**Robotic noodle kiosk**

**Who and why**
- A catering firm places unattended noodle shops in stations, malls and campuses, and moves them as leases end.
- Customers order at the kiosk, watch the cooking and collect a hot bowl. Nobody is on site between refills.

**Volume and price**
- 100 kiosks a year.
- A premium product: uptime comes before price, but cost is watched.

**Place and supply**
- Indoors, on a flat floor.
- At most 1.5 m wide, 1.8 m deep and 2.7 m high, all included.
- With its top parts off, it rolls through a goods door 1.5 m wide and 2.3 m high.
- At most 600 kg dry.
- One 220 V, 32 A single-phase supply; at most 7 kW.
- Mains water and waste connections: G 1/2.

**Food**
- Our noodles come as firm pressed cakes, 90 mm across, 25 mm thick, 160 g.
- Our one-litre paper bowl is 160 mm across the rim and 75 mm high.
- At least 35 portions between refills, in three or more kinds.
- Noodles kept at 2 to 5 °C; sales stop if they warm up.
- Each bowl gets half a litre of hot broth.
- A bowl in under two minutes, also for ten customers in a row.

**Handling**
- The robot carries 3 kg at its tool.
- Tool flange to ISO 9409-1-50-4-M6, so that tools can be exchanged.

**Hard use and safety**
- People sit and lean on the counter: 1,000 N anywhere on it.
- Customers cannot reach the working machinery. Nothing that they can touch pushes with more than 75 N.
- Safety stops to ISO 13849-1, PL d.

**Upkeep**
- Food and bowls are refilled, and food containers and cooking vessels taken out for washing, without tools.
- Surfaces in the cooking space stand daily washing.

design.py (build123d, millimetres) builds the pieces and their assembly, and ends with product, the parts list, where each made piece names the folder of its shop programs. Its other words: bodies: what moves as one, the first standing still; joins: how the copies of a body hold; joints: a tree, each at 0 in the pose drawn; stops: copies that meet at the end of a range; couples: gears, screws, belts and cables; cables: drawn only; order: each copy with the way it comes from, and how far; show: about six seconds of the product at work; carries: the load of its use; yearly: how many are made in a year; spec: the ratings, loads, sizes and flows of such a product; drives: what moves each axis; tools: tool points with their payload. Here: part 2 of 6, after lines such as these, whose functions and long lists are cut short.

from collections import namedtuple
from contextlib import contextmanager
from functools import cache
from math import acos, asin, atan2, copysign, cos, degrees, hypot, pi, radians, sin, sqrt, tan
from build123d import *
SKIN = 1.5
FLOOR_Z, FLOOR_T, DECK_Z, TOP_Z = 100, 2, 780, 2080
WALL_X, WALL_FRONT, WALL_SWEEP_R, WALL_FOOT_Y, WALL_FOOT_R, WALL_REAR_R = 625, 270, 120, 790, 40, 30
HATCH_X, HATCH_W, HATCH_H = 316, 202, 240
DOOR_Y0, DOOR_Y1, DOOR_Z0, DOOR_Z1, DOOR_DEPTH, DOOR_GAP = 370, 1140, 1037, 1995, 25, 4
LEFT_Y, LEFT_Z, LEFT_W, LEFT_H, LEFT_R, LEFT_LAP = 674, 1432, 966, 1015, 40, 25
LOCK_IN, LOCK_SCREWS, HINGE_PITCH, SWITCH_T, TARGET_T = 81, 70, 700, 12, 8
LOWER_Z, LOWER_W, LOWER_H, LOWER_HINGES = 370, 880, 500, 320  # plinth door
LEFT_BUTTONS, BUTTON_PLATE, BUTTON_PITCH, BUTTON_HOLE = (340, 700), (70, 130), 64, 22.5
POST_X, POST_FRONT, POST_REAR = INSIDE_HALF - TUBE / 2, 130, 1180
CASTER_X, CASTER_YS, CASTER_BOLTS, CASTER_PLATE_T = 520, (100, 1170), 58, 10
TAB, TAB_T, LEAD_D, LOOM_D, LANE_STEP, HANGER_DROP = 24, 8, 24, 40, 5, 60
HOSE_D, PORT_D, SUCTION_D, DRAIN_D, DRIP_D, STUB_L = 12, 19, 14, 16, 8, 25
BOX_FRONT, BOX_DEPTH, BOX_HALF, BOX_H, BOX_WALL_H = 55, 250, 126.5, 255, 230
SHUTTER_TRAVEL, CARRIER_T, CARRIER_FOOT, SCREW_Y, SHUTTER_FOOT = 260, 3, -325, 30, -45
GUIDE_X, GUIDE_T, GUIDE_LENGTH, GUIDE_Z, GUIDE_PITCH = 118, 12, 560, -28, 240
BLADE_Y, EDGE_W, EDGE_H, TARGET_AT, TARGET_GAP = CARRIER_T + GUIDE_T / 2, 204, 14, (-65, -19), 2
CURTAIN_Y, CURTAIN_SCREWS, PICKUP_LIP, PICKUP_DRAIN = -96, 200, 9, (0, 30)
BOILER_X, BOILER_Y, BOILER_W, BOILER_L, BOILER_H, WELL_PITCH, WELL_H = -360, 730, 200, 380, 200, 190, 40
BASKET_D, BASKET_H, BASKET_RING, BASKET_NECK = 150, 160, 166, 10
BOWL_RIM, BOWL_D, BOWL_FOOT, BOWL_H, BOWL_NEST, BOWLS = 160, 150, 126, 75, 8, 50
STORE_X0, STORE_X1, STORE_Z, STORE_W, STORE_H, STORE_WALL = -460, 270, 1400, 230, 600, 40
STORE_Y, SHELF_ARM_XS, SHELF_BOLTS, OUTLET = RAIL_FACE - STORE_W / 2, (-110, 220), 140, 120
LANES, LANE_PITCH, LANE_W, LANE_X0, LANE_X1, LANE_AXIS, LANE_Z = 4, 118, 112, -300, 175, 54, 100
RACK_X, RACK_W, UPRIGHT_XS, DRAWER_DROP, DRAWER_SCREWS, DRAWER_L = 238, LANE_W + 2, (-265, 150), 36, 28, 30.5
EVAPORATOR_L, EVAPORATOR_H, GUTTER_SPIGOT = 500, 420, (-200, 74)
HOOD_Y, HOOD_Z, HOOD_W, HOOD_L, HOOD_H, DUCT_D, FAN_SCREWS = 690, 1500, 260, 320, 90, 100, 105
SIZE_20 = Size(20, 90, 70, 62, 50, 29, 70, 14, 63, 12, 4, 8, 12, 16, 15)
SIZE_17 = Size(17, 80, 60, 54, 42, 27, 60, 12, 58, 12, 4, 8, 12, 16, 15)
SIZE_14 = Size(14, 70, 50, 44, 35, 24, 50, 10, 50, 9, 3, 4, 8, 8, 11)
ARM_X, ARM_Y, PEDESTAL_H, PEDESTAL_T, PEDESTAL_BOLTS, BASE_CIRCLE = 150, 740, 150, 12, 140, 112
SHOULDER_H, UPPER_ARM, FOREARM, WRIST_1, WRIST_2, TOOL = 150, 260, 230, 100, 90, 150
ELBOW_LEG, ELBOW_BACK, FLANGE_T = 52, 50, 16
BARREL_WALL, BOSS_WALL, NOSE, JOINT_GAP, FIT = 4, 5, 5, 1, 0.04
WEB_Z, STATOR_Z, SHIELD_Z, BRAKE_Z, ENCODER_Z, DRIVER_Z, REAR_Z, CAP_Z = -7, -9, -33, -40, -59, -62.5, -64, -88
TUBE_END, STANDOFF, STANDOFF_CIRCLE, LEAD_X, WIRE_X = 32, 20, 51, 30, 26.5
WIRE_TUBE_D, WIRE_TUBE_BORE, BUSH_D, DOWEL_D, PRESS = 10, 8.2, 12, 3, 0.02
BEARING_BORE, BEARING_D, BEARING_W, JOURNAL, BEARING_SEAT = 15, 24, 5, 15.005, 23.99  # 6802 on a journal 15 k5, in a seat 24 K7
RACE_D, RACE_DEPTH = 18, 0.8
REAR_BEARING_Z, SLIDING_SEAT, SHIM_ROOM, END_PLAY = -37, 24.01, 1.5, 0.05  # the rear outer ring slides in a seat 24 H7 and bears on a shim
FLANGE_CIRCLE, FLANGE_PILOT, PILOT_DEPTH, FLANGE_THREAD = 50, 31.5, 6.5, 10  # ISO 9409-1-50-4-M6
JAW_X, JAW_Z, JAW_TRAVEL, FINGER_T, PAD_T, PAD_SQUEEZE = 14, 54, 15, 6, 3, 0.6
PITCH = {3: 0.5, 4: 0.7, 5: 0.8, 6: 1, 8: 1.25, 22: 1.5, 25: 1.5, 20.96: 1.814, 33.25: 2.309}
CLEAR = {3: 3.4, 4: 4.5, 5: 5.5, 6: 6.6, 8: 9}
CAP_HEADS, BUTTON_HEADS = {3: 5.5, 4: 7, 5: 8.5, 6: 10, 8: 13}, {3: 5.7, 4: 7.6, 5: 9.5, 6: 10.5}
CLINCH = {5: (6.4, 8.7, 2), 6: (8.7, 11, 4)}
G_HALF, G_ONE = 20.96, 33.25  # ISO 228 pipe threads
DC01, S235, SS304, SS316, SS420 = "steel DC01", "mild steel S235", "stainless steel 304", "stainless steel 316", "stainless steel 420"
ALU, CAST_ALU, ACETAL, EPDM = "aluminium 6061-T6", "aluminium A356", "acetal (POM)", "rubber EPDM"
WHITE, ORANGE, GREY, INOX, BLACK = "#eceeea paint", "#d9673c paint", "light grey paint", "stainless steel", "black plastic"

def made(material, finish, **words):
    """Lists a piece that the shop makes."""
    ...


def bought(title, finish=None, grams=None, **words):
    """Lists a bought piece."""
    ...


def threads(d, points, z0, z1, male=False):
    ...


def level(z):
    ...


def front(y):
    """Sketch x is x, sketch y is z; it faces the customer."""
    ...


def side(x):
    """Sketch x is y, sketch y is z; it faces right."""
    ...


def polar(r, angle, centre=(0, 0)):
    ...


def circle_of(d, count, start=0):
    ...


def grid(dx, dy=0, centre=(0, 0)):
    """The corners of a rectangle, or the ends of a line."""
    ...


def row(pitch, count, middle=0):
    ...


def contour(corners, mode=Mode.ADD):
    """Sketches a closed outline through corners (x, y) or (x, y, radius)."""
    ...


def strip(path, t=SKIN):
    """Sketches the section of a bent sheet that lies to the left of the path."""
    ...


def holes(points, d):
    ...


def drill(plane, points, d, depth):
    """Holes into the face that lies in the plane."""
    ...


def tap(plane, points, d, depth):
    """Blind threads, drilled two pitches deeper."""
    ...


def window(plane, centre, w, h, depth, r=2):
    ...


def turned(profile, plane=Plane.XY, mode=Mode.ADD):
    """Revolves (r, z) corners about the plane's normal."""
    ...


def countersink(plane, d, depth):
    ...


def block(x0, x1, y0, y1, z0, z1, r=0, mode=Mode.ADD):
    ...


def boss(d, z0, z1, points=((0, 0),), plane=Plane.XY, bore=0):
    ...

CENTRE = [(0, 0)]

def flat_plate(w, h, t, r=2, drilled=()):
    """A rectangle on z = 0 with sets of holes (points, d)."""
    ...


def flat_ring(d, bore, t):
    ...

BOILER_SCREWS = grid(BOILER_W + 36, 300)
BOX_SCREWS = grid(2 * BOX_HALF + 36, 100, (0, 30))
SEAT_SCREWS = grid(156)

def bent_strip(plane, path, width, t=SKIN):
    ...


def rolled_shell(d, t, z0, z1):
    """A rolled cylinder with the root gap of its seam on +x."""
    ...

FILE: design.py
JAMB_Y, RIGHT_SWITCH = DOOR_Y0 - 8, (DOOR_Y0 + 26, 1800)


@made(DC01, WHITE)
def make_door_jamb():
    back = WALL_X - DOOR_DEPTH - SKIN
    with BuildPart() as jamb:
        with BuildSketch(level(DOOR_Z0)):
            strip([(back, DOOR_Y0 + 36), (back, JAMB_Y, 3), (WALL_X - SKIN, JAMB_Y)])
        extrude(amount=DOOR_Z1 - DOOR_Z0)
        drill(side(back + SKIN), grid(0, 40, RIGHT_SWITCH), CLEAR[4], SKIN)
    return jamb.part


@made(DC01, WHITE)
def make_button_plate():
    return flat_plate(*BUTTON_PLATE, 3, 2, [(grid(0, BUTTON_PITCH), BUTTON_HOLE)])


LEFT_LOCK_IN, LEFT_AXIS_Y = LEFT_LAP + 68, LEFT_Y + LEFT_W / 2 + 7


def left_door(w, h, hinge_pitch):
    lock = (LEFT_LOCK_IN - w / 2, 0)
    leaves = [(w / 2 - 18, z) for middle in row(hinge_pitch, 2) for z in row(30, 2, middle)]
    return flat_plate(w, h, SKIN, LEFT_R, [([lock], 22.5), (grid(0, LOCK_SCREWS, lock) + leaves, CLEAR[4])])


def left_door_rim(w, h):
    return bent_strip(level(SKIN), [(0, -h / 2), (w / 2, -h / 2, LEFT_R), (w / 2, h / 2, LEFT_R), (0, h / 2)], DOOR_DEPTH - SKIN)


@made(DC01, ORANGE)
def make_loading_door():
    return left_door(LEFT_W, LEFT_H, HINGE_PITCH)


@made(DC01, ORANGE)
def make_loading_door_rim():
    return left_door_rim(LEFT_W, LEFT_H)


@made(DC01, WHITE)
def make_plinth_door():
    """Both tanks and the water heater stand right behind it."""
    return left_door(LOWER_W, LOWER_H, LOWER_HINGES)


@made(DC01, WHITE)
def make_plinth_door_rim():
    return left_door_rim(LOWER_W, LOWER_H)


HINGE = "cranked cabinet hinge 180 degrees, 31 high"
HINGE_FOOT = grid(0, 30, (POST_REAR - LEFT_AXIS_Y, 0))


@bought(HINGE, "chrome", 110)
def make_hinge_block():
    with BuildPart() as hinge:
        block(7, 26, -25, 25, 0, DOOR_DEPTH + 6)
        for y in (-25, 9):
            block(0, 7, y, y + 16, 0, 6)
            boss(12, y, y + 16, plane=Plane.ZX)
        boss(6, -9, 9, plane=Plane.ZX)
        drill(level(DOOR_DEPTH + 6), HINGE_FOOT, CLEAR[5], DOOR_DEPTH + 6)
        drill(level(DOOR_DEPTH + 1), HINGE_FOOT, 11, DOOR_DEPTH + 1)
    return hinge.part


@bought(HINGE, "chrome", 60, threads=threads(4, grid(0, 30, (-25, 0)), 6, 0))
def make_hinge_leaf():
    with BuildPart() as leaf:
        block(-36, -7, -25, 25, 0, 6, 3)
        block(-8, 0, -8.9, 8.9, 0, 6)
        boss(12, -8.9, 8.9, plane=Plane.ZX)
        drill(Plane.ZX.offset(9), CENTRE, 6.1, 18)
        drill(level(6), grid(0, 30, (-25, 0)), 4, 6)
    return leaf.part


LOCK = "quarter-turn cabinet lock with swing handle, key cylinder and detent"
TONGUE_T, TONGUE_PLAY = 5, 0.7
TONGUE_Z = -DOOR_DEPTH - SKIN - TONGUE_PLAY - TONGUE_T


@bought(LOCK, "chrome", 150, threads=threads(4, grid(0, LOCK_SCREWS), 0, 6))
def make_lock_body():
    with BuildPart() as lock:
        block(-14, 14, -47, 47, 0, 7, 10)
        boss(22, TONGUE_Z + TONGUE_T + 0.1, 0)
        drill(level(7), CENTRE, 10.1, 40)
        drill(level(6), grid(0, LOCK_SCREWS), 4, 6)
    return lock.part


@bought(LOCK, "chrome", 50, threads=threads(5, CENTRE, TONGUE_Z, TONGUE_Z + 14))
def make_lock_handle():
    with BuildPart() as handle:
        boss(10, TONGUE_Z + TONGUE_T, 7.1)
        block(-3.5, 3.5, -3.5, 3.5, TONGUE_Z, TONGUE_Z + TONGUE_T)
        block(-8, 8, -42, 10, 7.1, 13, 6)
        drill(level(TONGUE_Z + 14), CENTRE, 5, 14)
        window(level(13), (0, 0), 2, 7, 8, 0.9)  # keyway
    return handle.part


@made(SS304, INOX)
def make_lock_tongue():
    with BuildPart() as tongue:
        with BuildSketch():
            contour([(-82, -14, 8), (14, -14, 8), (14, 14, 8), (-82, 14, 8)])
            Rectangle(7.2, 7.2, mode=Mode.SUBTRACT)
        extrude(amount=TONGUE_T)
    return tongue.part


@bought("coded two-channel door safety switch, 24 V", "yellow plastic", 60, threads=threads(4, grid(0, 40), 0, 8))
def make_door_switch():
    return flat_plate(18, 60, SWITCH_T, 3, [(grid(0, 40), 4)])


@bought("coded actuator with bonding tape, read at up to 8 mm", "yellow plastic", 15)
def make_door_target():
    return flat_plate(18, 60, TARGET_T, 3)


CASTER = "levelling caster 500 kg with M16 foot, plate 73 x 73"
CASTER_H = FLOOR_Z - CASTER_PLATE_T


@bought(CASTER, "#d8d0b8 paint", 650)
def make_caster_body():
    with BuildPart() as caster:
        block(-36.5, 36.5, -36.5, 36.5, CASTER_H - 6, CASTER_H, 6)
        turned([(0, 0), (22, 0), (22, 10, 3), (8, 12), (8, 22), (31, 22, 4), (31, 66, 10), (24, 76), (24, CASTER_H - 6), (0, CASTER_H - 6)])
        block(-22, 22, 0, 62, 20, 62, 8)
        drill(side(15.2), [(55, 31)], 64, 30.4)
        boss(10, -16, 16, [(55, 31)], side(0))
        drill(level(CASTER_H), grid(CASTER_BOLTS, CASTER_BOLTS), CLEAR[6], 6)
    return caster.part


@bought(CASTER, BLACK, 150)
def make_caster_wheel():
    with BuildPart() as wheel:
        turned([(5.05, -15), (31, -15, 5), (31, 15, 5), (5.05, 15)], Plane((0, 55, 31), (0, 1, 0), (1, 0, 0)))
    return wheel.part


# ---------------------------------------------------------------- arm

def spigot(size):
    return size.bore - 2 * BOSS_WALL


def neck(size):
    """From a joint's centre to the mouth of the link on its output."""
    return size.drop + size.length + NOSE + JOINT_GAP


def flange_screws(size):
    return circle_of(size.bore - 6, size.case_screws, 180 / size.case_screws)


def output_screws(size):
    return circle_of(size.output_circle, size.hub_screws, 180 / size.hub_screws)


def output_dowel(size):
    return [polar(size.output_circle / 2, 45 - 180 / size.screws)]


def output_bore(size):
    return size.wave + 1.8


def hub_pilot(size):
    """How far the hub enters the reducer's output ring."""
    return min(4, size.length - 22.5)


def shield_screws(size):
    return circle_of(size.stator + 10, 3, 60)


def boss_mouth(size):
    return Plane((size.boss, 0, -size.drop), (0, 0, 1), (1, 0, 0))


def radial_seats(mouth, size, d):
    """The places of a socket's radial screws on a cylinder of diameter d; each plane faces outward."""
    centre = mouth.origin - mouth.z_dir * (size.socket / 2)
    ways = [mouth.x_dir * x + mouth.y_dir * y for x, y in circle_of(2, size.screws, 45)]
    return [Plane(centre + way * (d / 2), mouth.z_dir, way) for way in ways]


def socket(mouth, size, stock=0):
    """The pilot bore for a spigot, with lead-in, shoulder and countersunk radial holes; with stock, as it is cast."""
    r = spigot(size) / 2 - stock
    lead = [(r, stock)] if stock else [(r + 0.5, 0), (r, -0.5)]
    turned([(0, stock), *lead, (r, stock - size.socket, stock), (0, stock - size.socket)], mouth, Mode.SUBTRACT)
    if not stock:
        for seat in radial_seats(mouth, size, size.bore):
            countersink(seat, size.screw, BOSS_WALL + 1)


STANDOFFS = circle_of(STANDOFF_CIRCLE, 3, 90)
WRIST_COLLAR = WRIST_1 - neck(SIZE_14) - SIZE_14.boss
BASE_H = SHOULDER_H - neck(SIZE_20)


def joint_housing(size, stock=0):
    """Barrel and side boss in one investment casting; stock is what the mill takes from bores and faces."""
    r, outer, nose, mouth = size.bore / 2 - stock, size.bore / 2 + BARREL_WALL, size.length + NOSE + stock, boss_mouth(size)
    rear, stator = REAR_Z - stock, size.stator / 2 - stock
    with BuildPart() as housing:
        boss(2 * outer, rear, nose, plane=Plane.XY.rotated((0, 0, 180)))
        boss(size.bore, -size.boss, stock, plane=mouth)
        fillet(housing.edges().filter_by(GeomType.BSPLINE), 2.5)
        drill(mouth, CENTRE, spigot(size) - 6, size.boss)
        boss(2 * outer, rear, nose, plane=Plane.XY.rotated((0, 0, 180)))
        fillet([edge for edge in housing.edges().filter_by(GeomType.BSPLINE) if hypot((edge @ 0).Y, (edge @ 0).Z + size.drop) < spigot(size) / 2], 1)
        socket(mouth, size, stock)
        if stock:
            turned([(0, nose), (r, nose), (r, stock, 1), (0, stock)], mode=Mode.SUBTRACT)
            turned([(0, STATOR_Z - stock), (stator, STATOR_Z - stock, 1), (stator, SHIELD_Z - stock), (r, SHIELD_Z - stock, 0.5), (r, rear), (0, rear)], mode=Mode.SUBTRACT)
        else:
            turned([(0, nose), (r + 0.5, nose), (r, nose - 0.5), (r, 0), (10.5, 0), (10.5, WEB_Z + BEARING_W), (BEARING_SEAT / 2, WEB_Z + BEARING_W), (BEARING_SEAT / 2, WEB_Z),
                    (stator - 2, WEB_Z), (stator - 2, STATOR_Z), (stator, STATOR_Z), (stator, SHIELD_Z + 0.5), (stator + 0.5, SHIELD_Z), (r, SHIELD_Z),
                    (r, rear + 0.5), (r + 0.5, rear), (0, rear)], mode=Mode.SUBTRACT)
            tap(level(0), flange_screws(size), 3, 7)
            tap(Plane.YX.offset(-SHIELD_Z), [(y, x) for x, y in shield_screws(size)], 3, 8)
        block(size.stator / 2 - 3, size.bore / 2 - 1.5, -5, 5, SHIELD_Z - stock, STATOR_Z - 1, 2, Mode.SUBTRACT)  # cored way for the lead, past the stator
        window(side(outer + 1), (0, -size.drop - 6), 10, 24, BARREL_WALL + 6, 3)
    return housing.part


def hub_profile(size, collar=0):
    r, z0 = spigot(size) / 2 - FIT / 2, size.length
    z1 = z0 + NOSE + JOINT_GAP + collar + size.socket
    ring = [(r, z0 + NOSE + JOINT_GAP), (size.bore / 2, z0 + NOSE + JOINT_GAP), (size.bore / 2, z1 - size.socket - 0.2), (r, z1 - size.socket - 0.2)] if collar else []
    pilot, foot, seat = (output_bore(size) - FIT) / 2, z0 - hub_pilot(size), (WIRE_TUBE_D - PRESS) / 2
    return [(seat + 0.5, foot), (pilot - 0.3, foot), (pilot, foot + 0.3), (pilot, z0), (r - 1, z0), (r, z0 + 1), *ring, (r, z1 - 0.5), (r - 0.5, z1), (6, z1), (4, z1 - 2),
            (4, TUBE_END), (seat, TUBE_END), (seat, foot + 0.5)]


def output_hub(size, collar=0):
    """Centred in the reducer by a pilot and clocked by a dowel; it carries the seal's land and the spigot for the next link."""
    end = size.length + NOSE + JOINT_GAP + collar + size.socket
    with BuildPart() as hub:
        turned(hub_profile(size, collar))
        drill(level(end), output_screws(size), CLEAR[3], end - size.length)
        drill(level(end), output_screws(size), 6, end - size.length - size.grip)
        drill(level(end), output_dowel(size), DOWEL_D, end - size.length)
        for seat in radial_seats(level(end), size, spigot(size)):
            tap(seat.offset(1), CENTRE, size.screw, 10)
    return hub.part


def shield_profile(size):
    pilot, r, seat, shoulder = size.stator / 2 - FIT / 2, size.bore / 2 - 0.5, SLIDING_SEAT / 2, REAR_BEARING_Z - SHIM_ROOM
    return [(10.5, BRAKE_Z), (r, BRAKE_Z), (r, SHIELD_Z), (pilot, SHIELD_Z), (pilot, SHIELD_Z + 1.7), (pilot - 0.3, SHIELD_Z + 2), (seat + 0.5, SHIELD_Z + 2),
            (seat, SHIELD_Z + 1.5), (seat, shoulder), (10.5, shoulder)]


NOTCH_W, NOTCH_X = 11, 29


def end_shield(size):
    with BuildPart() as shield:
        turned(shield_profile(size))
        drill(level(SHIELD_Z), shield_screws(size), CLEAR[3], SHIELD_Z - BRAKE_Z)
        drill(level(SHIELD_Z + 2), STANDOFFS, 3, SHIELD_Z + 2 - BRAKE_Z)
        with BuildSketch(level(BRAKE_Z)):  # notch for the lead
            SlotCenterPoint((size.bore / 2, 0), (NOTCH_X, 0), NOTCH_W)
        extrude(amount=10, mode=Mode.SUBTRACT)
    return shield.part


DRIVER_TOP = DRIVER_Z - 1.6
CAP_INSIDE, O_RING_Z = DRIVER_TOP - STANDOFF, REAR_Z + 3.5


def joint_cap(size):
    r, outer, groove = size.bore / 2 - 0.2, size.bore / 2 + BARREL_WALL, size.bore / 2 - 1.55
    with BuildPart() as cap:
        turned([(0, CAP_Z), (outer, CAP_Z, 10), (outer, REAR_Z), (r, REAR_Z), (r, O_RING_Z - 1.4), (groove, O_RING_Z - 1.4), (groove, O_RING_Z + 1.4), (r, O_RING_Z + 1.4),
                (r, REAR_Z + 6.3), (r - 0.7, REAR_Z + 7), (r - 2.6, REAR_Z + 7), (r - 2.6, REAR_Z - 1), (outer - 3, REAR_Z - 5), (outer - 3, CAP_INSIDE, 7), (0, CAP_INSIDE)])
        for x, y in STANDOFFS:
            countersink(Plane((x, y, CAP_Z), (1, 0, 0), (0, 0, -1)), 3, 5)
    return cap.part


CASE_T = 15


def reducer_title(size):
    return f"hollow strain wave reducer SHG-{size.number}-100 with crossed roller output bearing, wave generator bored to order 14 with two flats"


def reducer_case(size):
    """Outer ring of the crossed roller bearing with the flexspline's hat."""
    r, race, cup = size.bore / 2 - FIT / 2, size.output / 2 + 0.05, size.wave / 2 + 0.05
    with BuildPart() as case:
        turned([(cup, 0), (r - 0.5, 0), (r, 0.5), (r, CASE_T), (race, CASE_T), (race, 12), (race + 2, 12), (race + 2, 6), (race, 6), (race, 2),
                (cup + 0.8, 2), (cup + 0.8, 22), (cup, 22)])
        drill(level(CASE_T), flange_screws(size), CLEAR[3], CASE_T)
    return case.part


def reducer_output(size):
    """Inner ring and circular spline."""
    r, bore = size.output / 2, output_bore(size) / 2
    with BuildPart() as output:
        turned([(bore, 3), (r, 3), (r, 6.05), (r + 2, 6.05), (r + 2, 11.95), (r, 11.95), (r, size.length), (bore, size.length)])
        drill(level(size.length), output_screws(size), 3, 8)
        drill(level(size.length), output_dowel(size), DOWEL_D + 0.05, 5)
    return output.part


def sleeve(d, bore, z0, z1):
    with BuildPart() as part:
        boss(d, z0, z1, bore=bore)
    return part.part


WAVE_Z, SHAFT_END_D, SHAFT_FLATS, ROTOR_SEAT_D, ROTOR_Z = 14, 14, 13, 17, -12
DISC_Z0, DISC_Z1 = BRAKE_Z - 9, BRAKE_Z - 0.5


def flatted_bore(z0, z1):
    """A light press on an end of the rotor shaft, whose two flats carry the torque."""
    with BuildSketch(level(z0)) as bore:
        Circle((SHAFT_END_D - PRESS) / 2)
        Rectangle(SHAFT_END_D + 2, SHAFT_FLATS + FIT, mode=Mode.INTERSECT)
    extrude(bore.sketch, amount=z1 - z0, mode=Mode.SUBTRACT)


def wave_generator(size):
    with BuildPart() as generator:
        boss(size.wave, WAVE_Z, 22)
        flatted_bore(WAVE_Z, 22)
    return generator.part


def motor_stator(size):
    """Potted stack of 15 with its end turns."""
    r, bore = size.stator / 2 - FIT / 2, size.stator * 0.3 + 0.5
    with BuildPart() as stator:
        turned([(bore + 2, STATOR_Z), (r, STATOR_Z), (r, STATOR_Z - 18), (r - 1.5, STATOR_Z - 18), (r - 1.5, STATOR_Z - 21, 2), (bore + 2, STATOR_Z - 21, 2),
                (bore + 2, STATOR_Z - 18), (bore, STATOR_Z - 18), (bore, STATOR_Z - 3), (bore + 2, STATOR_Z - 3)])
    return stator.part


def motor_rotor(size):
    return sleeve(size.stator * 0.6, ROTOR_SEAT_D + FIT, ROTOR_Z - 15, ROTOR_Z)


def lip_seal(size):
    r, land, z = size.bore / 2, spigot(size) / 2 - 0.3, size.length + 1
    with BuildPart() as seal:
        turned([(r, z), (r, z + 3.5), (land + 1, z + 3.5), (land, z + 1.5), (land, z + 0.5), (land + 1, z + 0.5), (land + 2, z + 2.5), (r - 1.2, z + 2.5), (r - 1.2, z)])
    return seal.part


def cap_o_ring(size):
    with BuildPart() as ring:
        Torus(size.bore / 2 - 1, 1)
    return ring.part


MOTOR_20 = "frameless servo motor 70 x 15, 48 V 260 W, 1.0 N m"


@made(CAST_ALU, WHITE)
def make_housing_20():
    return joint_housing(SIZE_20)


@made(ALU, "aluminium")
def make_hub_20():
    return output_hub(SIZE_20)


@made(ALU, "aluminium")
def make_end_shield_20():
    return end_shield(SIZE_20)


@made("PA12", ORANGE)
def make_joint_cap_20():
    return joint_cap(SIZE_20)


@bought(reducer_title(SIZE_20), "blackened steel", 430)
def make_reducer_case_20():
    return reducer_case(SIZE_20)


@bought(reducer_title(SIZE_20), "steel", 290, threads=threads(3, output_screws(SIZE_20), SIZE_20.length, SIZE_20.length - 8))
def make_reducer_output_20():
    return reducer_output(SIZE_20)


@bought(reducer_title(SIZE_20), "steel", 90)
def make_wave_generator_20():
    return wave_generator(SIZE_20)


@bought(MOTOR_20, "copper", 265)
def make_stator_20():
    return motor_stator(SIZE_20)


@bought(MOTOR_20, "blackened steel", 90)
def make_rotor_20():
    return motor_rotor(SIZE_20)


@bought("rotary lip seal 80 x 90 x 3.5", "black rubber", 5, material="rubber FKM")
def make_lip_seal_20():
    return lip_seal(SIZE_20)


@bought("ORING 86x2")
def make_cap_seal_20():
    return cap_o_ring(SIZE_20)


MOTOR_17 = "frameless servo motor 60 x 15, 48 V 170 W, 0.65 N m"


@made(CAST_ALU, WHITE)
def make_housing_17():
    return joint_housing(SIZE_17)


@made(ALU, "aluminium")
def make_hub_17():
    return output_hub(SIZE_17)


@made(ALU, "aluminium")
def make_end_shield_17():
    return end_shield(SIZE_17)


@made("PA12", ORANGE)
def make_joint_cap_17():
    return joint_cap(SIZE_17)


@bought(reducer_title(SIZE_17), "blackened steel", 300)
def make_reducer_case_17():
    return reducer_case(SIZE_17)


@bought(reducer_title(SIZE_17), "steel", 210, threads=threads(3, output_screws(SIZE_17), SIZE_17.length, SIZE_17.length - 8))
def make_reducer_output_17():
    return reducer_output(SIZE_17)


@bought(reducer_title(SIZE_17), "steel", 60)
def make_wave_generator_17():
    return wave_generator(SIZE_17)


@bought(MOTOR_17, "copper", 190)
def make_stator_17():
    return motor_stator(SIZE_17)


@bought(MOTOR_17, "blackened steel", 65)
def make_rotor_17():
    return motor_rotor(SIZE_17)


@bought("rotary lip seal 70 x 80 x 3.5", "black rubber", 5, material="rubber FKM")
def make_lip_seal_17():
    return lip_seal(SIZE_17)


@bought("ORING 76x2")
def make_cap_seal_17():
    return cap_o_ring(SIZE_17)


MOTOR_14 = "frameless servo motor 50 x 15, 48 V 110 W, 0.35 N m"


@made(CAST_ALU, WHITE)
def make_housing_14():
    return joint_housing(SIZE_14)


@made(ALU, "aluminium")
def make_hub_14():
    return output_hub(SIZE_14)


@made(ALU, "aluminium")
def make_end_shield_14():
    return end_shield(SIZE_14)


@made("PA12", ORANGE)
def make_joint_cap_14():
    return joint_cap(SIZE_14)


@bought(reducer_title(SIZE_14), "blackened steel", 220)
def make_reducer_case_14():
    return reducer_case(SIZE_14)


@bought(reducer_title(SIZE_14), "steel", 150, threads=threads(3, output_screws(SIZE_14), SIZE_14.length, SIZE_14.length - 8))
def make_reducer_output_14():
    return reducer_output(SIZE_14)


@bought(reducer_title(SIZE_14), "steel", 40)
def make_wave_generator_14():
    return wave_generator(SIZE_14)


@bought(MOTOR_14, "copper", 120)
def make_stator_14():
    return motor_stator(SIZE_14)


@bought(MOTOR_14, "blackened steel", 40)
def make_rotor_14():
    return motor_rotor(SIZE_14)


@bought("rotary lip seal 60 x 70 x 3.5", "black rubber", 5, material="rubber FKM")
def make_lip_seal_14():
    return lip_seal(SIZE_14)


@bought("ORING 66x2")
def make_cap_seal_14():
    return cap_o_ring(SIZE_14)


@made(ALU, "aluminium")
def make_collar_hub():
    return output_hub(SIZE_14, WRIST_COLLAR)


SHAFT_REAR, SHAFT_STEP = ENCODER_Z + 2.5, REAR_BEARING_Z + BEARING_W
FLAT_SPANS = ((SHAFT_REAR, DISC_Z1), (WAVE_Z, 22))
SHAFT_PROFILE = [(5.5, SHAFT_REAR), (SHAFT_END_D / 2 - 0.3, SHAFT_REAR), (SHAFT_END_D / 2, SHAFT_REAR + 0.3), (SHAFT_END_D / 2, BRAKE_Z), (JOURNAL / 2, BRAKE_Z + 1),
                 (JOURNAL / 2, SHAFT_STEP), (ROTOR_SEAT_D / 2 - 0.3, SHAFT_STEP), (ROTOR_SEAT_D / 2, SHAFT_STEP + 0.3), (ROTOR_SEAT_D / 2, ROTOR_Z), (10, ROTOR_Z), (10, STATOR_Z),
                 (ROTOR_SEAT_D / 2, STATOR_Z), (ROTOR_SEAT_D / 2, WEB_Z), (JOURNAL / 2, WEB_Z), (JOURNAL / 2, WAVE_Z), (SHAFT_END_D / 2, WAVE_Z),
                 (SHAFT_END_D / 2, 21.7), (SHAFT_END_D / 2 - 0.3, 22), (5.5, 22)]


@made("steel C45", "blackened steel")
def make_rotor_shaft():
    with BuildPart() as shaft:
        turned(SHAFT_PROFILE)
        for z0, z1 in FLAT_SPANS:
            with BuildSketch(level(z0)):
                with Locations(*grid(0, SHAFT_FLATS + 2)):
                    Rectangle(SHAFT_END_D, 2)
            extrude(amount=z1 - z0, mode=Mode.SUBTRACT)
    return shaft.part


@made(SS304, INOX)
def make_wire_tube():
    """Turns with the output, shields the lead from the rotor shaft and carries the output encoder's ring."""
    return sleeve(WIRE_TUBE_D, WIRE_TUBE_BORE, DRIVER_TOP, TUBE_END)


@bought("polymer plain bearing 10 x 12 x 4", "yellow plastic", 0.2)
def make_tube_bush():
    """Carries the wire tube's free end, and centres the read head on it."""
    return sleeve(BUSH_D, WIRE_TUBE_D + FIT, DRIVER_TOP, DRIVER_TOP + 4)


@bought("bearing shim ring 21 x 23.8 x 1.45, chosen from a set for 0.03 to 0.05 of end play", "steel", 1.1, material="spring steel")
def make_bearing_shim():
    """Passes the wave generator's rearward thrust from the rear outer ring to the end shield."""
    return flat_ring(23.8, 21, SHIM_ROOM - END_PLAY)


@bought("BEARING 6802")
def make_bearing_outer_ring():
    with BuildPart() as ring:
        boss(BEARING_D, 0, BEARING_W, bore=RACE_D + 0.1)
        with Locations((0, 0, BEARING_W / 2)):
            Torus(RACE_D / 2, RACE_DEPTH + 0.03, mode=Mode.SUBTRACT)
    return ring.part


@bought("BEARING 6802")
def make_bearing_inner_ring():
    with BuildPart() as ring:
        boss(RACE_D - 0.1, 0, BEARING_W, bore=BEARING_BORE)
        with Locations((0, 0, BEARING_W / 2)):
            Torus(RACE_D / 2, RACE_DEPTH)  # the row of balls, which holds the outer ring along the axis
    return ring.part


# One frame with three sets of springs: each brake holds its joint's rated torque, and slips under the reducer's peak.
BRAKE, ELBOW_BRAKE, WRIST_BRAKE = (f"spring-applied holding brake 24 V 7 W, {torque} N m" for torque in (0.8, 0.5, 0.25))


def brake_body():
    with BuildPart() as brake:
        boss(50, BRAKE_Z - 14, BRAKE_Z)
        drill(level(BRAKE_Z - 2.5), STANDOFFS, 9, 12)
        boss(9, BRAKE_Z - 2.5, BRAKE_Z, STANDOFFS)
        drill(level(BRAKE_Z), STANDOFFS, CLEAR[3], 2.5)
        drill(level(BRAKE_Z), CENTRE, 19, 14)
        drill(level(BRAKE_Z - 2.4), CENTRE, 39, 2.2)
    return brake.part


def brake_disc():
    with BuildPart() as disc:
        boss(18, DISC_Z0, DISC_Z1)
        boss(38, BRAKE_Z - 4.5, BRAKE_Z - 2.5)
        flatted_bore(DISC_Z0, DISC_Z1)
    return disc.part


@bought(BRAKE, "blackened steel", 135)
def make_brake_body():
    return brake_body()


@bought(BRAKE, "steel", 15)
def make_brake_disc():
    return brake_disc()


@bought(ELBOW_BRAKE, "blackened steel", 135)
def make_elbow_brake_body():
    return brake_body()


@bought(ELBOW_BRAKE, "steel", 15)
def make_elbow_brake_disc():
    return brake_disc()


@bought(WRIST_BRAKE, "blackened steel", 135)
def make_wrist_brake_body():
    return brake_body()


@bought(WRIST_BRAKE, "steel", 15)
def make_wrist_brake_disc():
    return brake_disc()


@bought("magnetic encoder ring 32 mm on hub, for the rotor", "dark grey plastic", 10)
def make_motor_encoder_ring():
    """Its hub stops against the brake disc's."""
    with BuildPart() as ring:
        boss(18, SHAFT_REAR, DISC_Z0, bore=SHAFT_END_D - PRESS)
        boss(32, SHAFT_REAR, SHAFT_REAR + 2, bore=17)
        boss(32, ENCODER_Z, SHAFT_REAR, bore=22)
    return ring.part


@bought("absolute magnetic encoder ring 20 mm, 17 bit, for the output", "dark grey plastic", 4)
def make_output_encoder_ring():
    return sleeve(20, WIRE_TUBE_D - PRESS, ENCODER_Z, ENCODER_Z + 2)


IN_SOCKET, OUT_SOCKET = 17, -23


@bought("round servo driver 48 V 15 A peak, 20 A through, CAN and safe torque off, with dual encoder read head and keyed sockets", "green plastic", 35)
def make_joint_driver():
    """Both sockets are on the cap's side; the leads come up through the notch."""
    top = DRIVER_TOP
    with BuildPart() as driver:
        boss(61, top, DRIVER_Z)
        boss(34, DRIVER_Z, ENCODER_Z - 0.6)  # read head
        drill(level(ENCODER_Z), CENTRE, BUSH_D - PRESS, 6)
        drill(level(DRIVER_Z), STANDOFFS, 3.2, 1.6)
        window(level(DRIVER_Z), (LEAD_X, 0), 16, NOTCH_W, 1.6)
        block(IN_SOCKET - 9, IN_SOCKET, -9, 9, top - 9, top)  # side entry: supply and bus above, motor and brake below
        block(OUT_SOCKET - 4, OUT_SOCKET + 4, -8, 8, top - 5, top)  # top entry: on to the next joint
        for x in row(7, 3):
            for y in (-22, -15):
                block(x - 2.5, x + 2.5, y - 3, y + 3, top - 1, top)  # bridge transistors
        block(-5, 5, 9, 19, top - 1.4, top)  # processor
        boss(8, top - 10, top, grid(28, 0, (0, 16)))  # link capacitors
    return driver.part


@bought("hexagon standoff M3 x 20, male and female", "brass", 4, threads=threads(3, CENTRE, 0, -8, True) + threads(3, CENTRE, STANDOFF, STANDOFF - 8))
def make_hex_standoff():
    with BuildPart() as standoff:
        with BuildSketch():
            RegularPolygon(2.5, 6, major_radius=False)
        extrude(amount=STANDOFF)
        boss(3, -8, 0)
        drill(level(STANDOFF), CENTRE, 3, 8)
    return standoff.part


BASE_FLANGE_T = 10
BASE_PROFILE = [(37, 0), (63.5, 0), (64, 0.5), (64, BASE_FLANGE_T - 1), (63, BASE_FLANGE_T), (SIZE_20.bore / 2, BASE_FLANGE_T, 4), (SIZE_20.bore / 2, BASE_H),
                (spigot(SIZE_20) / 2 + 0.5, BASE_H), (spigot(SIZE_20) / 2, BASE_H - 0.5), (spigot(SIZE_20) / 2, BASE_H - SIZE_20.socket), (37, BASE_H - SIZE_20.socket)]


@made(ALU, "aluminium")
def make_arm_base():
    with BuildPart() as base:
        turned(BASE_PROFILE)
        drill(level(BASE_FLANGE_T), circle_of(BASE_CIRCLE, 4, 22.5), CLEAR[6], BASE_FLANGE_T)
        for seat in radial_seats(level(BASE_H), SIZE_20, SIZE_20.bore):
            countersink(seat, SIZE_20.screw, BOSS_WALL + 1)
    return base.part


def link_profile(near, far, length, waist, bore):
    """A waisted tube from z = 0 to length, with a spigot beyond each end."""
    a, b, z0, z1 = spigot(near) / 2 - FIT / 2, spigot(far) / 2 - FIT / 2, -near.socket, length + far.socket
    return [(bore / 2, z0), (a - 0.5, z0), (a, z0 + 0.5), (a, 0.2), (near.bore / 2, 0.2), (near.bore / 2, 20, 40), (waist / 2, 50, 60), (waist / 2, length - 40, 60),
            (far.bore / 2, length - 10, 40), (far.bore / 2, length - 0.2), (b, length - 0.2), (b, z1 - 0.5), (b - 0.5, z1), (bore / 2, z1)]


def link_tube(near, far, length, waist, bore):
    with BuildPart() as link:
        turned(link_profile(near, far, length, waist, bore))
        for size, end in ((near, 0), (far, length + far.socket)):
            for seat in radial_seats(level(end), size, spigot(size)):
                drill(seat.offset(1), CENTRE, size.screw, (spigot(size) - bore) / 2 + 2)
    return link.part


UPPER_LINK = (SIZE_20, SIZE_17, UPPER_ARM - SIZE_20.boss - SIZE_17.boss, 66, 57)
FORE_LINK = (SIZE_14, SIZE_14, FOREARM - ELBOW_LEG - SIZE_14.boss, 56, 49)


@made(ALU, "aluminium")
def make_upper_arm_tube():
    return link_tube(*UPPER_LINK)


@made(ALU, "aluminium")
def make_forearm_tube():
    return link_tube(*FORE_LINK)


ELBOW_MOUTHS = ((level(ELBOW_LEG), SIZE_17), (Plane((ELBOW_LEG, 0, 0), (0, 0, 1), (1, 0, 0)), SIZE_14))


def elbow_casting(stock=0):
    r, top, seam = SIZE_17.bore / 2, ELBOW_LEG + stock, Plane.XY.rotated((0, 0, 180))
    with BuildPart() as elbow:
        turned([(0, -ELBOW_BACK), (r, -ELBOW_BACK, 11), (r, top), (0, top)], seam)
        boss(SIZE_14.bore, -ELBOW_LEG, stock, plane=ELBOW_MOUTHS[1][0])
        fillet(elbow.edges().filter_by(GeomType.BSPLINE), 2.5)
        turned([(0, 5 - ELBOW_BACK), (r - 7, 5 - ELBOW_BACK, 6), (r - 7, top), (0, top)], seam, Mode.SUBTRACT)
        drill(ELBOW_MOUTHS[1][0], CENTRE, spigot(SIZE_14) - 4, ELBOW_LEG)
        for mouth, size in ELBOW_MOUTHS:
            socket(mouth, size, stock)
    return elbow.part


@made(CAST_ALU, WHITE)
def make_elbow():
    return elbow_casting()


FLANGE_Z = SIZE_14.length + FLANGE_T

FLANGE_PROFILE = [*hub_profile(SIZE_14)[:6], (spigot(SIZE_14) / 2 - FIT / 2, FLANGE_Z - 10), (31.5, FLANGE_Z - 10), (31.5, FLANGE_Z - 0.5), (31, FLANGE_Z),
                  (FLANGE_PILOT / 2 + 0.5, FLANGE_Z), (FLANGE_PILOT / 2, FLANGE_Z - 0.5), (FLANGE_PILOT / 2, FLANGE_Z - PILOT_DEPTH), (4, FLANGE_Z - PILOT_DEPTH), *hub_profile(SIZE_14)[-3:]]
TOOL_SCREWS, TOOL_DOWEL = circle_of(FLANGE_CIRCLE, 4, 45), [(0, FLANGE_CIRCLE / 2)]


@made(ALU, "aluminium")
def make_tool_flange():
    """ISO 9409-1-50-4-M6."""
    with BuildPart() as flange:
        turned(FLANGE_PROFILE)
        drill(level(FLANGE_Z), output_screws(SIZE_14), CLEAR[3], FLANGE_T)
        drill(level(FLANGE_Z), output_screws(SIZE_14), 6, FLANGE_T - SIZE_14.grip)
        drill(level(FLANGE_Z), output_dowel(SIZE_14), DOWEL_D, FLANGE_T)
        drill(level(FLANGE_Z), TOOL_DOWEL, 6, FLANGE_T)
        tap(level(FLANGE_Z), TOOL_SCREWS, 6, FLANGE_THREAD)
    return flange.part


GRIPPER = "electric parallel gripper 24 V 0.3 A, 63 N, 2 x 15 mm, IP54, servo with self-locking rack drive, lead through its spigot"


@bought(GRIPPER, "dark grey paint", 223)
def make_gripper_body():
    with BuildPart() as body:
        boss(63, 0, 6)
        boss(FLANGE_PILOT - FIT, -2, 0)
        block(-43, 43, -12, 12, 6, 45, 4)
        reach = JAW_X + JAW_TRAVEL + 10
        block(-reach, reach, -8.05, 8.05, 34.95, 40.05, mode=Mode.SUBTRACT)  # T-slot of the two racks
        for x0, x1 in ((-reach, 10 - JAW_X), (JAW_X - 10, reach)):
            block(x0, x1, -4.05, 4.05, 40, 45, mode=Mode.SUBTRACT)
        drill(level(6), TOOL_SCREWS, CLEAR[6], 6)
        drill(level(5), TOOL_DOWEL, 6.05, 5)
    return body.part


FINGER_SCREWS = grid(12, 0, (0, JAW_Z))
JAW_THREADS = [{"male": False, "d": 4, "pitch": PITCH[4], "from": [x, -FINGER_T / 2, z], "to": [x, -12, z]} for x, z in FINGER_SCREWS]


def gripper_jaw(way):
    with BuildPart() as jaw:
        block(-way * (JAW_X + JAW_TRAVEL + 6), 10 * way, 0.3 * way, 8 * way, 35, 40)  # rack
        block(-10, 10, -4, 4, 40, 47)
        block(-12, 12, -12, -FINGER_T / 2, 45.2, JAW_Z + 7)
        drill(front(-12), FINGER_SCREWS, 4, 12)
    return jaw.part


@bought(GRIPPER, "steel", 20, threads=JAW_THREADS)
def make_left_jaw():
    return gripper_jaw(1)


@bought(GRIPPER, "steel", 20, threads=JAW_THREADS)
def make_right_jaw():
    return gripper_jaw(-1)


def arc_band(r0, r1, a0, a1):
    """Sketches part of a ring about the origin."""
    with BuildLine() as edge:
        for r in (r0, r1):
            CenterArc((0, 0), r, a0, a1 - a0)
        for angle in (a0, a1):
            Line(polar(r0, angle), polar(r1, angle))
    make_face(edge.edges())


@made(SS304, INOX)
def make_finger():
    """About the tool centre: it closes round a bowl or a basket just under the rim."""
    inner, width, root = BASKET_D / 2 + PAD_T, 10, JAW_Z - TOOL
    with BuildPart() as finger:
        with BuildSketch():
            arc_band(inner, inner + width, -80, 25)
            with Locations(polar(inner + width / 2, 25)):
                Circle(width / 2)
            contour([(JAW_X - 12, root - 7, 2), (JAW_X + 12, root - 7, 4), polar(inner + width, -60), polar(inner + 1, -60), (JAW_X - 12, -inner + 1)])
            holes(CENTRE, 2 * inner)
            holes([(JAW_X + x, root) for x, _ in FINGER_SCREWS], CLEAR[4])
        extrude(amount=FINGER_T / 2, both=True)
    return finger.part


@made(EPDM, "#2f6fb5 rubber")
def make_finger_pad():
    with BuildPart() as pad:
        with BuildSketch():
            arc_band(BASKET_D / 2 - PAD_SQUEEZE, BASKET_D / 2 + PAD_T, -25, 22)
        extrude(amount=FINGER_T / 2, both=True)
    return pad.part


@made(SS304, INOX)
def make_pedestal_foot():
    return flat_plate(PEDESTAL_BOLTS + 36, PEDESTAL_BOLTS + 36, PEDESTAL_T, 18, [(grid(PEDESTAL_BOLTS, PEDESTAL_BOLTS), CLEAR[8]), (CENTRE, 60)])


@made(SS304, INOX)
def make_pedestal_column():
    return flat_ring(90, 82, PEDESTAL_H - 2 * PEDESTAL_T)


@made(SS304, INOX)
def make_pedestal_top():
    with BuildPart() as plate:
        boss(136, 0, PEDESTAL_T, bore=60)
        drill(level(PEDESTAL_T), circle_of(BASE_CIRCLE, 4, 22.5), 6, PEDESTAL_T)
    return plate.part


# ---------------------------------------------------------------- pickup box; z runs from the deck, y from a carrier's outer face

@made(SS304, INOX)
def make_pickup_floor():
    """With the walls, its two lips make a drained tray."""
    lip = BOX_DEPTH / 2 - CARRIER_T - GUIDE_T - 1
    with BuildPart() as floor:
        with BuildSketch(side(0)):
            strip([(-lip, PICKUP_LIP), (-lip, 0, 3), (lip, 0, 3), (lip, PICKUP_LIP)])
        extrude(amount=BOX_HALF - SKIN, both=True)
        block(-BOX_HALF - 28, BOX_HALF + 28, 4 - lip, lip - 4, 0, SKIN, 5)
        drill(level(SKIN), BOX_SCREWS, CLEAR[5], SKIN)
        drill(level(SKIN), [PICKUP_DRAIN], DRAIN_D - 3, SKIN)
    return floor.part


@made(SS304, INOX)
def make_switch_lug():
    return flat_plate(-2 * TARGET_AT[1], 60, 2, 1, [(grid(0, 40), CLEAR[4])])


@made(SS304, INOX)
def make_pickup_wall():
    return flat_plate(BOX_DEPTH - 2 * CARRIER_T, BOX_WALL_H, SKIN, 0)


@made(SS304, INOX)
def make_pickup_hood():
    top = BOX_H + SKIN
    with BuildPart() as hood:
        with BuildSketch(front(0)):
            strip([(BOX_HALF, SKIN + BOX_WALL_H), (BOX_HALF, top, 3), (-BOX_HALF, top, 3), (-BOX_HALF, SKIN + BOX_WALL_H)])
        extrude(amount=BOX_DEPTH / 2 - CARRIER_T, both=True)
        drill(level(top), CENTRE, 12, SKIN)
        window(level(top), (0, CURTAIN_Y), CURTAIN_SCREWS - 20, 8, SKIN)
        drill(level(top), grid(0, 40) + grid(CURTAIN_SCREWS, 0, (0, CURTAIN_Y)), CLEAR[4], SKIN)
    return hood.part


GUIDE_SCREWS = [(x, z) for x in row(2 * GUIDE_X, 2) for z in row(GUIDE_PITCH, 3, GUIDE_Z)]
END_SWITCHES = [(70, SHUTTER_FOOT + 8), (70, SHUTTER_FOOT + 22 - SHUTTER_TRAVEL)]  # the lower edge passes each 7 before the stop
NEMA_17, NEMA_PILOT_H = grid(31, 31), 2
CARRIER_TABS = grid(180, 0, (0, BOX_H + SKIN + TAB / 2))


@made(SS304, INOX)
def make_box_lug():
    return flat_plate(TAB, TAB, 5, drilled=[(CENTRE, 5)])


@made(SS304, INOX)
def make_shutter_carrier():
    with BuildPart() as carrier:
        with BuildSketch(side(0)):
            strip([(0, BOX_H + SKIN + TAB), (0, CARRIER_FOOT, 2 * CARRIER_T), (SCREW_Y + 23, CARRIER_FOOT)], CARRIER_T)
        extrude(amount=BOX_HALF, both=True)
        window(front(0), (0, HATCH_H / 2), HATCH_W, HATCH_H, CARRIER_T)
        drill(front(0), GUIDE_SCREWS, 3, CARRIER_T)
        drill(front(0), CARRIER_TABS, CLEAR[5], CARRIER_T)
        drill(front(0), [p for centre in END_SWITCHES for p in grid(20, 0, centre)], 3, CARRIER_T)
        foot = level(CARRIER_FOOT + CARRIER_T)
        drill(foot, [(0, SCREW_Y)], 22.5, CARRIER_T)  # NEMA 17 face
        drill(foot, [(x, SCREW_Y + y) for x, y in NEMA_17], CLEAR[3], CARRIER_T)
    return carrier.part


GUIDE_SECTION = [(-14, -6), (6, -6), (6, 6), (-14, 6), (-14, 1.1), (-5.5, 1.1), (-5.5, -1.1), (-14, -1.1)]


@made(ACETAL, BLACK)
def make_shutter_guide():
    with BuildPart() as guide:
        with BuildSketch():
            contour(GUIDE_SECTION)
        extrude(amount=GUIDE_LENGTH / 2, both=True)
        drill(front(-GUIDE_T / 2), [(0, z) for z in row(GUIDE_PITCH, 3)], CLEAR[3], GUIDE_T)
    return guide.part


@made(SS304, ORANGE)
def make_shutter():
    face, half = BLADE_Y - SKIN / 2, [(GUIDE_X - 6, SHUTTER_FOOT + 15, 3), (GUIDE_X - 6, BOX_H, 3), (EDGE_W / 2, BOX_H, 2), (EDGE_W / 2, BOX_H - EDGE_H, 0)]
    with BuildPart() as shutter:
        with BuildSketch(front(face)):
            contour(half + [(-x, z, r) for x, z, r in half[::-1]])  # the two ears are the upper stop
        extrude(amount=-SKIN)
        with BuildSketch(side(0)):  # lug for the nut
            strip([(face, SHUTTER_FOOT + 15), (face, SHUTTER_FOOT, 3), (SCREW_Y + 14, SHUTTER_FOOT)])
        extrude(amount=25, both=True)
        drill(level(SHUTTER_FOOT + SKIN), [(0, SCREW_Y)], 10.5, SKIN)
        drill(level(SHUTTER_FOOT + SKIN), grid(19, 0, (0, SCREW_Y)), CLEAR[3], SKIN)
    return shutter.part


@bought("pressure-sensitive rubber safety edge 8 x 18, trips at 15 N, with coiled lead", "black rubber", 25, material=EPDM)
def make_safety_edge():
    seat = BOX_H - EDGE_H
    with BuildPart() as edge:
        with BuildSketch(side(0)):
            contour([(BLADE_Y - 4, seat - 4.5), (BLADE_Y + 4, seat - 4.5), (BLADE_Y + 4, BOX_H - 0.5, 3.5), (BLADE_Y - 4, BOX_H - 0.5, 3.5)])
            with Locations((BLADE_Y, seat)):
                Rectangle(SKIN, 5, align=(Align.CENTER, Align.MAX), mode=Mode.SUBTRACT)
            with Locations((BLADE_Y, seat + EDGE_H / 2)):
                SlotOverall(10, 5, rotation=90, mode=Mode.SUBTRACT)
        extrude(amount=EDGE_W / 2 - 0.5, both=True)
    return edge.part


STEPPER = "NEMA 17 stepper 24 V 1.5 A, 0.45 N m, IP65, with holding brake, lead screw Tr8x8 and nut"


@bought(STEPPER, "blackened steel", 420, threads=threads(3, NEMA_17, 0, -5))
def make_shutter_motor():
    with BuildPart() as motor:
        block(-21, 21, -21, 21, -48, 0, 5)
        boss(38, -70, -48)
        boss(22, 0, NEMA_PILOT_H)
        drill(level(0), NEMA_17, 3, 5)
        turned([(0, 2), (4.03, 2), (4.03, -9.95), (13.05, -9.95), (13.05, -40.05), (0, -40.05)], mode=Mode.SUBTRACT)
    return motor.part


@bought(STEPPER, "steel", 170)
def make_lead_screw():
    with BuildPart() as screw:
        boss(26, -40, -10)
        boss(8, -10, SHUTTER_FOOT - CARRIER_FOOT + 12)
    return screw.part


@bought(STEPPER, "brass", 15, threads=threads(3, grid(19), 0, -5))
def make_lead_nut():
    with BuildPart() as nut:
        boss(25, -5, 0, bore=8.06)
        boss(12, CARRIER_FOOT + NEMA_PILOT_H + SHUTTER_TRAVEL - SHUTTER_FOOT, -5, bore=8.06)
        drill(level(0), grid(19), 3, 5)
    return nut.part


@bought("flat inductive proximity switch 24 V, range 3 mm", "blue plastic", 6)
def make_proximity_switch():
    with BuildPart() as switch:
        block(-15, 15, -5, 5, 0, 4, 2)
        for x in row(20, 2):
            countersink(Plane((x, 0, 4)), 3, 4)
    return switch.part


@bought("diffuse light curtain 24 V", "yellow plastic", 70, threads=threads(4, grid(CURTAIN_SCREWS), 0, 8))
def make_hand_sensor():
    return flat_plate(CURTAIN_SCREWS + 14, 20, 14, 3, [(grid(CURTAIN_SCREWS), 4)])


@bought("diffuse photoelectric bowl sensor 24 V", BLACK, 25, threads=threads(4, grid(0, 40), 0, 8))
def make_bowl_sensor():
    return flat_plate(20, 52, 14, 3, [(grid(0, 40), 4)])


# ---------------------------------------------------------------- boiler, baskets and bowls

BOILER_PORTS = {"heater": (0, 45 - BOILER_H), "probe": (60, 70 - BOILER_H), "float": (-72, -50), "inlet": (0, -25), "overflow": (60, -30)}
DRAIN_AT, BOILER_COVE, LID_T, SOCKET_H, BOILER_TOP = (0, -120), 25, 2, 16, (BOILER_W + 56, BOILER_L + 70)


@made(SS316, INOX)
def make_boiler_trough():
    half = BOILER_W / 2
    with BuildPart() as trough:
        with BuildSketch(front(0)):
            strip([(-half, 0), (-half, -BOILER_H, BOILER_COVE), (half, -BOILER_H, BOILER_COVE), (half, 0)])
        extrude(amount=BOILER_L / 2 - SKIN, both=True)
        drill(level(SKIN - BOILER_H), [DRAIN_AT], 34, SKIN)
    return trough.part


def boiler_end(ports):
    half = BOILER_W / 2
    with BuildPart() as end:
        with BuildSketch():
            contour([(-half, 0), (-half, -BOILER_H, BOILER_COVE), (half, -BOILER_H, BOILER_COVE), (half, 0)])
            for name, point in ports.items():
                holes([point], 34 if name == "heater" else 22)
        extrude(amount=SKIN)
    return end.part


@made(SS316, INOX)
def make_boiler_front():
    return boiler_end({})


@made(SS316, INOX)
def make_boiler_back():
    return boiler_end(BOILER_PORTS)


@made(SS316, INOX)
def make_boiler_top():
    with BuildPart() as frame:
        with BuildSketch():
            RectangleRounded(*BOILER_TOP, 12)
            RectangleRounded(BOILER_W - 10, BOILER_L - 10, 10, mode=Mode.SUBTRACT)
            holes(BOILER_SCREWS, CLEAR[5])
        extrude(amount=LID_T)
    return frame.part


@made(SS316, INOX)
def make_well_plate():
    """Lifts off for scrubbing the trough; the frame's screw heads locate it."""
    return flat_plate(*BOILER_TOP, LID_T, 12, [(grid(0, WELL_PITCH), BASKET_D + 6), (BOILER_SCREWS, BUTTON_HEADS[5] + 0.8)])


@made(SS316, INOX)
def make_well_collar():
    return flat_ring(BASKET_D + 10, BASKET_D + 6, WELL_H - 2 * LID_T)


@bought("stainless weld socket G1", INOX, 55, material=SS316, threads=threads(G_ONE, CENTRE, SOCKET_H, 0))
def make_large_socket():
    return flat_ring(40, G_ONE, SOCKET_H)


@bought("stainless weld socket G1/2", INOX, 28, material=SS316, threads=threads(G_HALF, CENTRE, SOCKET_H, 0))
def make_small_socket():
    return flat_ring(27, G_HALF, SOCKET_H)


def fitting(thread, flats, length=14):
    """The threaded spigot and hexagon of a screw-in part."""
    with BuildSketch() as hexagon:
        RegularPolygon(flats / 2, 6, major_radius=False)
    extrude(hexagon.sketch, amount=10)
    boss(thread, -length, 0)


@bought("screw-in immersion heater G1, 220 V 5 kW, with thermostat and manual-reset thermal cut-out", INOX, 950, threads=threads(G_ONE, CENTRE, 0, -14, True))
def make_immersion_heater():
    with BuildPart() as heater:
        fitting(G_ONE, 46)
        boss(56, 10, 60)
        boss(8, -350, -14, grid(14, 14))
        boss(29, -356, -350)
    return heater.part


HALF_INCH_PLUG = threads(G_HALF, CENTRE, 0, -14, True)


@bought("Pt100 temperature probe G1/2", INOX, 90, threads=HALF_INCH_PLUG)
def make_water_probe():
    with BuildPart() as probe:
        fitting(G_HALF, 27)
        boss(6, -70, -14)
        boss(14, 10, 30)
    return probe.part


@bought("side-entry stainless float switch G1/2, 24 V", INOX, 80, threads=HALF_INCH_PLUG)
def make_float_switch():
    with BuildPart() as switch:
        fitting(G_HALF, 27)
        boss(17, -55, -14)
        boss(12, 10, 30)
    return switch.part


def hose_fitting(d, bore, thread_length=14):
    with BuildPart() as body:
        fitting(G_HALF, 27, thread_length)
        boss(d, 10, 30)
        drill(level(30), CENTRE, bore, 30 + thread_length)
    return body.part


@bought("stainless push-in fitting G1/2 for tube 12", INOX, 70, threads=HALF_INCH_PLUG)
def make_feed_fitting():
    return hose_fitting(PORT_D, 9)


@bought("stainless push-in bulkhead G1/2 for tube 12", INOX, 85, threads=threads(G_HALF, CENTRE, 0, -24, True))
def make_bulkhead_fitting():
    return hose_fitting(PORT_D, 9, 24)


@bought("stainless hose tail G1/2 x 16 with ear clamp", INOX, 60, threads=HALF_INCH_PLUG)
def make_hose_tail():
    return hose_fitting(16, 13)


@bought("spring-return motorised drain valve G1 with hose tail and clamp, 24 V 5 W", "brass", 550, threads=threads(G_ONE, CENTRE, 0, -14, True))
def make_drain_valve():
    with BuildPart() as valve:
        fitting(G_ONE, 41)
        boss(44, 10, 50)
        block(18, 70, -22, 22, 12, 50, 5)
        boss(25, 50, 70)
        drill(level(70), CENTRE, 20, 84)
    return valve.part


@made(SS304, INOX)
def make_basket_shell():
    """z = 0 lies between the two rings, where the fingers grip."""
    top = BASKET_NECK / 2 + LID_T
    with BuildPart() as shell:
        rolled_shell(BASKET_D, 0.8, top - BASKET_H, top)
        for angle in range(10, 360, 20):
            with BuildSketch(side(0).rotated((0, 0, angle)).offset(BASKET_D / 2)):
                with Locations((0, -62), (0, -118)):
                    Rectangle(3, 48)
            extrude(amount=-2, mode=Mode.SUBTRACT)
    return shell.part


@made(SS304, INOX)
def make_basket_floor():
    with BuildPart() as floor:
        with BuildSketch():
            Circle(BASKET_D / 2 - 0.8)
            for y in row(9, 13):
                with Locations((0, y)):
                    SlotOverall(2 * round(sqrt(66 ** 2 - y ** 2)), 2.5, mode=Mode.SUBTRACT)
        extrude(amount=0.8)
    return floor.part


@made(SS304, INOX)
def make_basket_ring():
    return flat_ring(BASKET_RING, BASKET_D, LID_T)


def bowls(count):
    """Nested paper bowls; z = 0 is the underside of the lowest rim."""
    rim, top, foot, last = BOWL_RIM / 2, BOWL_D / 2, BOWL_FOOT / 2, (count - 1) * BOWL_NEST + 3
    beads = [(r, k * BOWL_NEST + z) for k in range(count) for r, z in ((top, 0), (rim, 0), (rim, 3), (top, 3))]
    inside = lambda z: (top - FIT + (top - foot) * (z - BOWL_NEST) / (BOWL_H - 3), last - 3 + z)
    with BuildPart() as stack:
        turned([(0, 3 - BOWL_H), (foot, 3 - BOWL_H), *beads[:-1], inside(3), inside(4 - BOWL_H), (0, last + 1 - BOWL_H)])
    return stack.part


@bought("paper bowl 1 litre", "#c9a270 plastic", 22, material="card", prop=True)
def make_bowl():
    return bowls(1)


@bought("sleeve of 50 nested paper bowls", "#c9a270 plastic", 22 * BOWLS, material="card", prop=True)
def make_bowl_stack():
    return bowls(BOWLS)


@made(ACETAL, "white plastic")
def make_bowl_seat():
    with BuildPart() as seat:
        boss(176, 0, 8, bore=BOWL_FOOT + 4)
        drill(level(8), SEAT_SCREWS, CLEAR[5], 8)
    return seat.part


SPOUT_H, SPOUT_R, SPOUT_DROP, SPOUT_TAIL, SPOUT_WALL = 110, 25, 15, 40, 2


@made(SS316, INOX)
def make_broth_spout():
    with BuildPart() as spout:
        with BuildLine(side(0)) as path:
            Line((0, -SPOUT_TAIL), (0, SPOUT_H))
            ThreePointArc((0, SPOUT_H), (SPOUT_R, SPOUT_H + SPOUT_R), (2 * SPOUT_R, SPOUT_H))
            Line((2 * SPOUT_R, SPOUT_H), (2 * SPOUT_R, SPOUT_H - SPOUT_DROP))
        with BuildSketch(level(-SPOUT_TAIL)):
            Circle(HOSE_D / 2)
            holes(CENTRE, HOSE_D - 2 * SPOUT_WALL)
        sweep(path=path.wire())
    return spout.part


@bought("stainless bulkhead compression fitting G1/2 for tube 12", INOX, 70, threads=HALF_INCH_PLUG)
def make_spout_fitting():
    with BuildPart() as body:
        fitting(G_HALF, 30)
        boss(20, 10, 24)
        drill(level(24), CENTRE, HOSE_D, 38)
    return body.part


@bought("stainless push-in tee for tube 12, with a check valve in its branch", INOX, 70)
def make_spout_union():
    """The concentrate meets the hot water here."""
    with BuildPart() as tee:
        boss(PORT_D, -40, 18)
        boss(PORT_D - 1, -28, 0, [(0, -20)], side(0))
        drill(level(18), CENTRE, HOSE_D, 58)
        drill(side(0), [(0, -20)], 8, 28)
    return tee.part


def hex_nut(d, flats, h):
    with BuildPart() as nut:
        with BuildSketch():
            RegularPolygon(flats / 2, 6, major_radius=False)
            holes(CENTRE, d)
        extrude(amount=h)
    return nut.part


@bought("stainless back nut G1/2", INOX, 20, threads=threads(G_HALF, CENTRE, 0, 6))
def make_back_nut():
    return hex_nut(G_HALF, 30, 6)


# ---------------------------------------------------------------- cold store (y runs from its middle, z from its underside)

STORE_L, STORE_X = STORE_X1 - STORE_X0, (STORE_X0 + STORE_X1) / 2
STORE_T, BREAKER_T, LID_GASKET_T, LID_GAP, BUNG_D, BUNG_L = 1, 10, 6, 4, 32, 20
ROOM_W, ROOM_H = STORE_W - 2 * STORE_WALL, STORE_H - 2 * STORE_WALL
STORE_NUTS = [(x, y) for x in SHELF_ARM_XS for y in row(SHELF_BOLTS, 2)]
GATE_NUTS, KEEPER_NUTS = grid(60, 0, (BOILER_X, 45)), grid(30, 0, (BOILER_X, 92))
STAY_X, STAY_T = BOILER_X + 85, 3
STAY_NUTS = grid(40, 0, (STAY_X, HOOD_Z - STORE_Z + 20))
LANE_Y = -3
RACK_NUTS = grid(0, 84, (RACK_X + 18, LANE_Y))
LID_SCREWS = grid(STORE_W - 34, 320)
STORE_LEAD, STORE_PIPES, BUNG_XS = (222, 520), (100, 440), row(4.5, LANES + 2)


def store_half(inset, lower):
    """Half of the shell or the liner: floor and back wall, or roof and front wall."""
    y, z0, z1, r = STORE_W / 2 - inset, inset, STORE_H - inset, 2 * STORE_T
    path = [(-y, z0), (y, z0, r), (y, z1 - STORE_T)] if lower else [(y, z1), (-y, z1, r), (-y, z0 + STORE_T)]
    with BuildSketch(side(STORE_X0)) as section:
        strip(path, STORE_T)
    extrude(section.sketch, amount=STORE_L)
    if lower:
        outlet = OUTLET + 0.6 if inset else OUTLET - 4
        window(level(z0 + STORE_T), (BOILER_X, LANE_Y), outlet, outlet, STORE_T)
        drill(front(y - STORE_T), [GUTTER_SPIGOT], DRIP_D + 0.6, STORE_T)
        drill(front(y - STORE_T), [STORE_LEAD, STORE_PIPES], BUNG_D, STORE_T)


@made(SS304, INOX)
def make_store_base():
    with BuildPart() as shell:
        store_half(0, True)
        drill(level(STORE_T), STORE_NUTS, CLINCH[6][0], STORE_T)
        drill(level(STORE_T), KEEPER_NUTS, CLINCH[5][0], STORE_T)
    return shell.part


@made(SS304, INOX)
def make_store_front():
    with BuildPart() as shell:
        store_half(0, False)
        drill(front(-STORE_W / 2), GATE_NUTS + STAY_NUTS, CLINCH[5][0], STORE_T)
    return shell.part


@made(SS304, INOX)
def make_liner_base():
    with BuildPart() as liner:
        store_half(STORE_WALL, True)
        drill(level(STORE_WALL + STORE_T), RACK_NUTS, CLINCH[5][0], STORE_T)
    return liner.part


@made(SS304, INOX)
def make_liner_front():
    with BuildPart() as liner:
        store_half(STORE_WALL, False)
    return liner.part
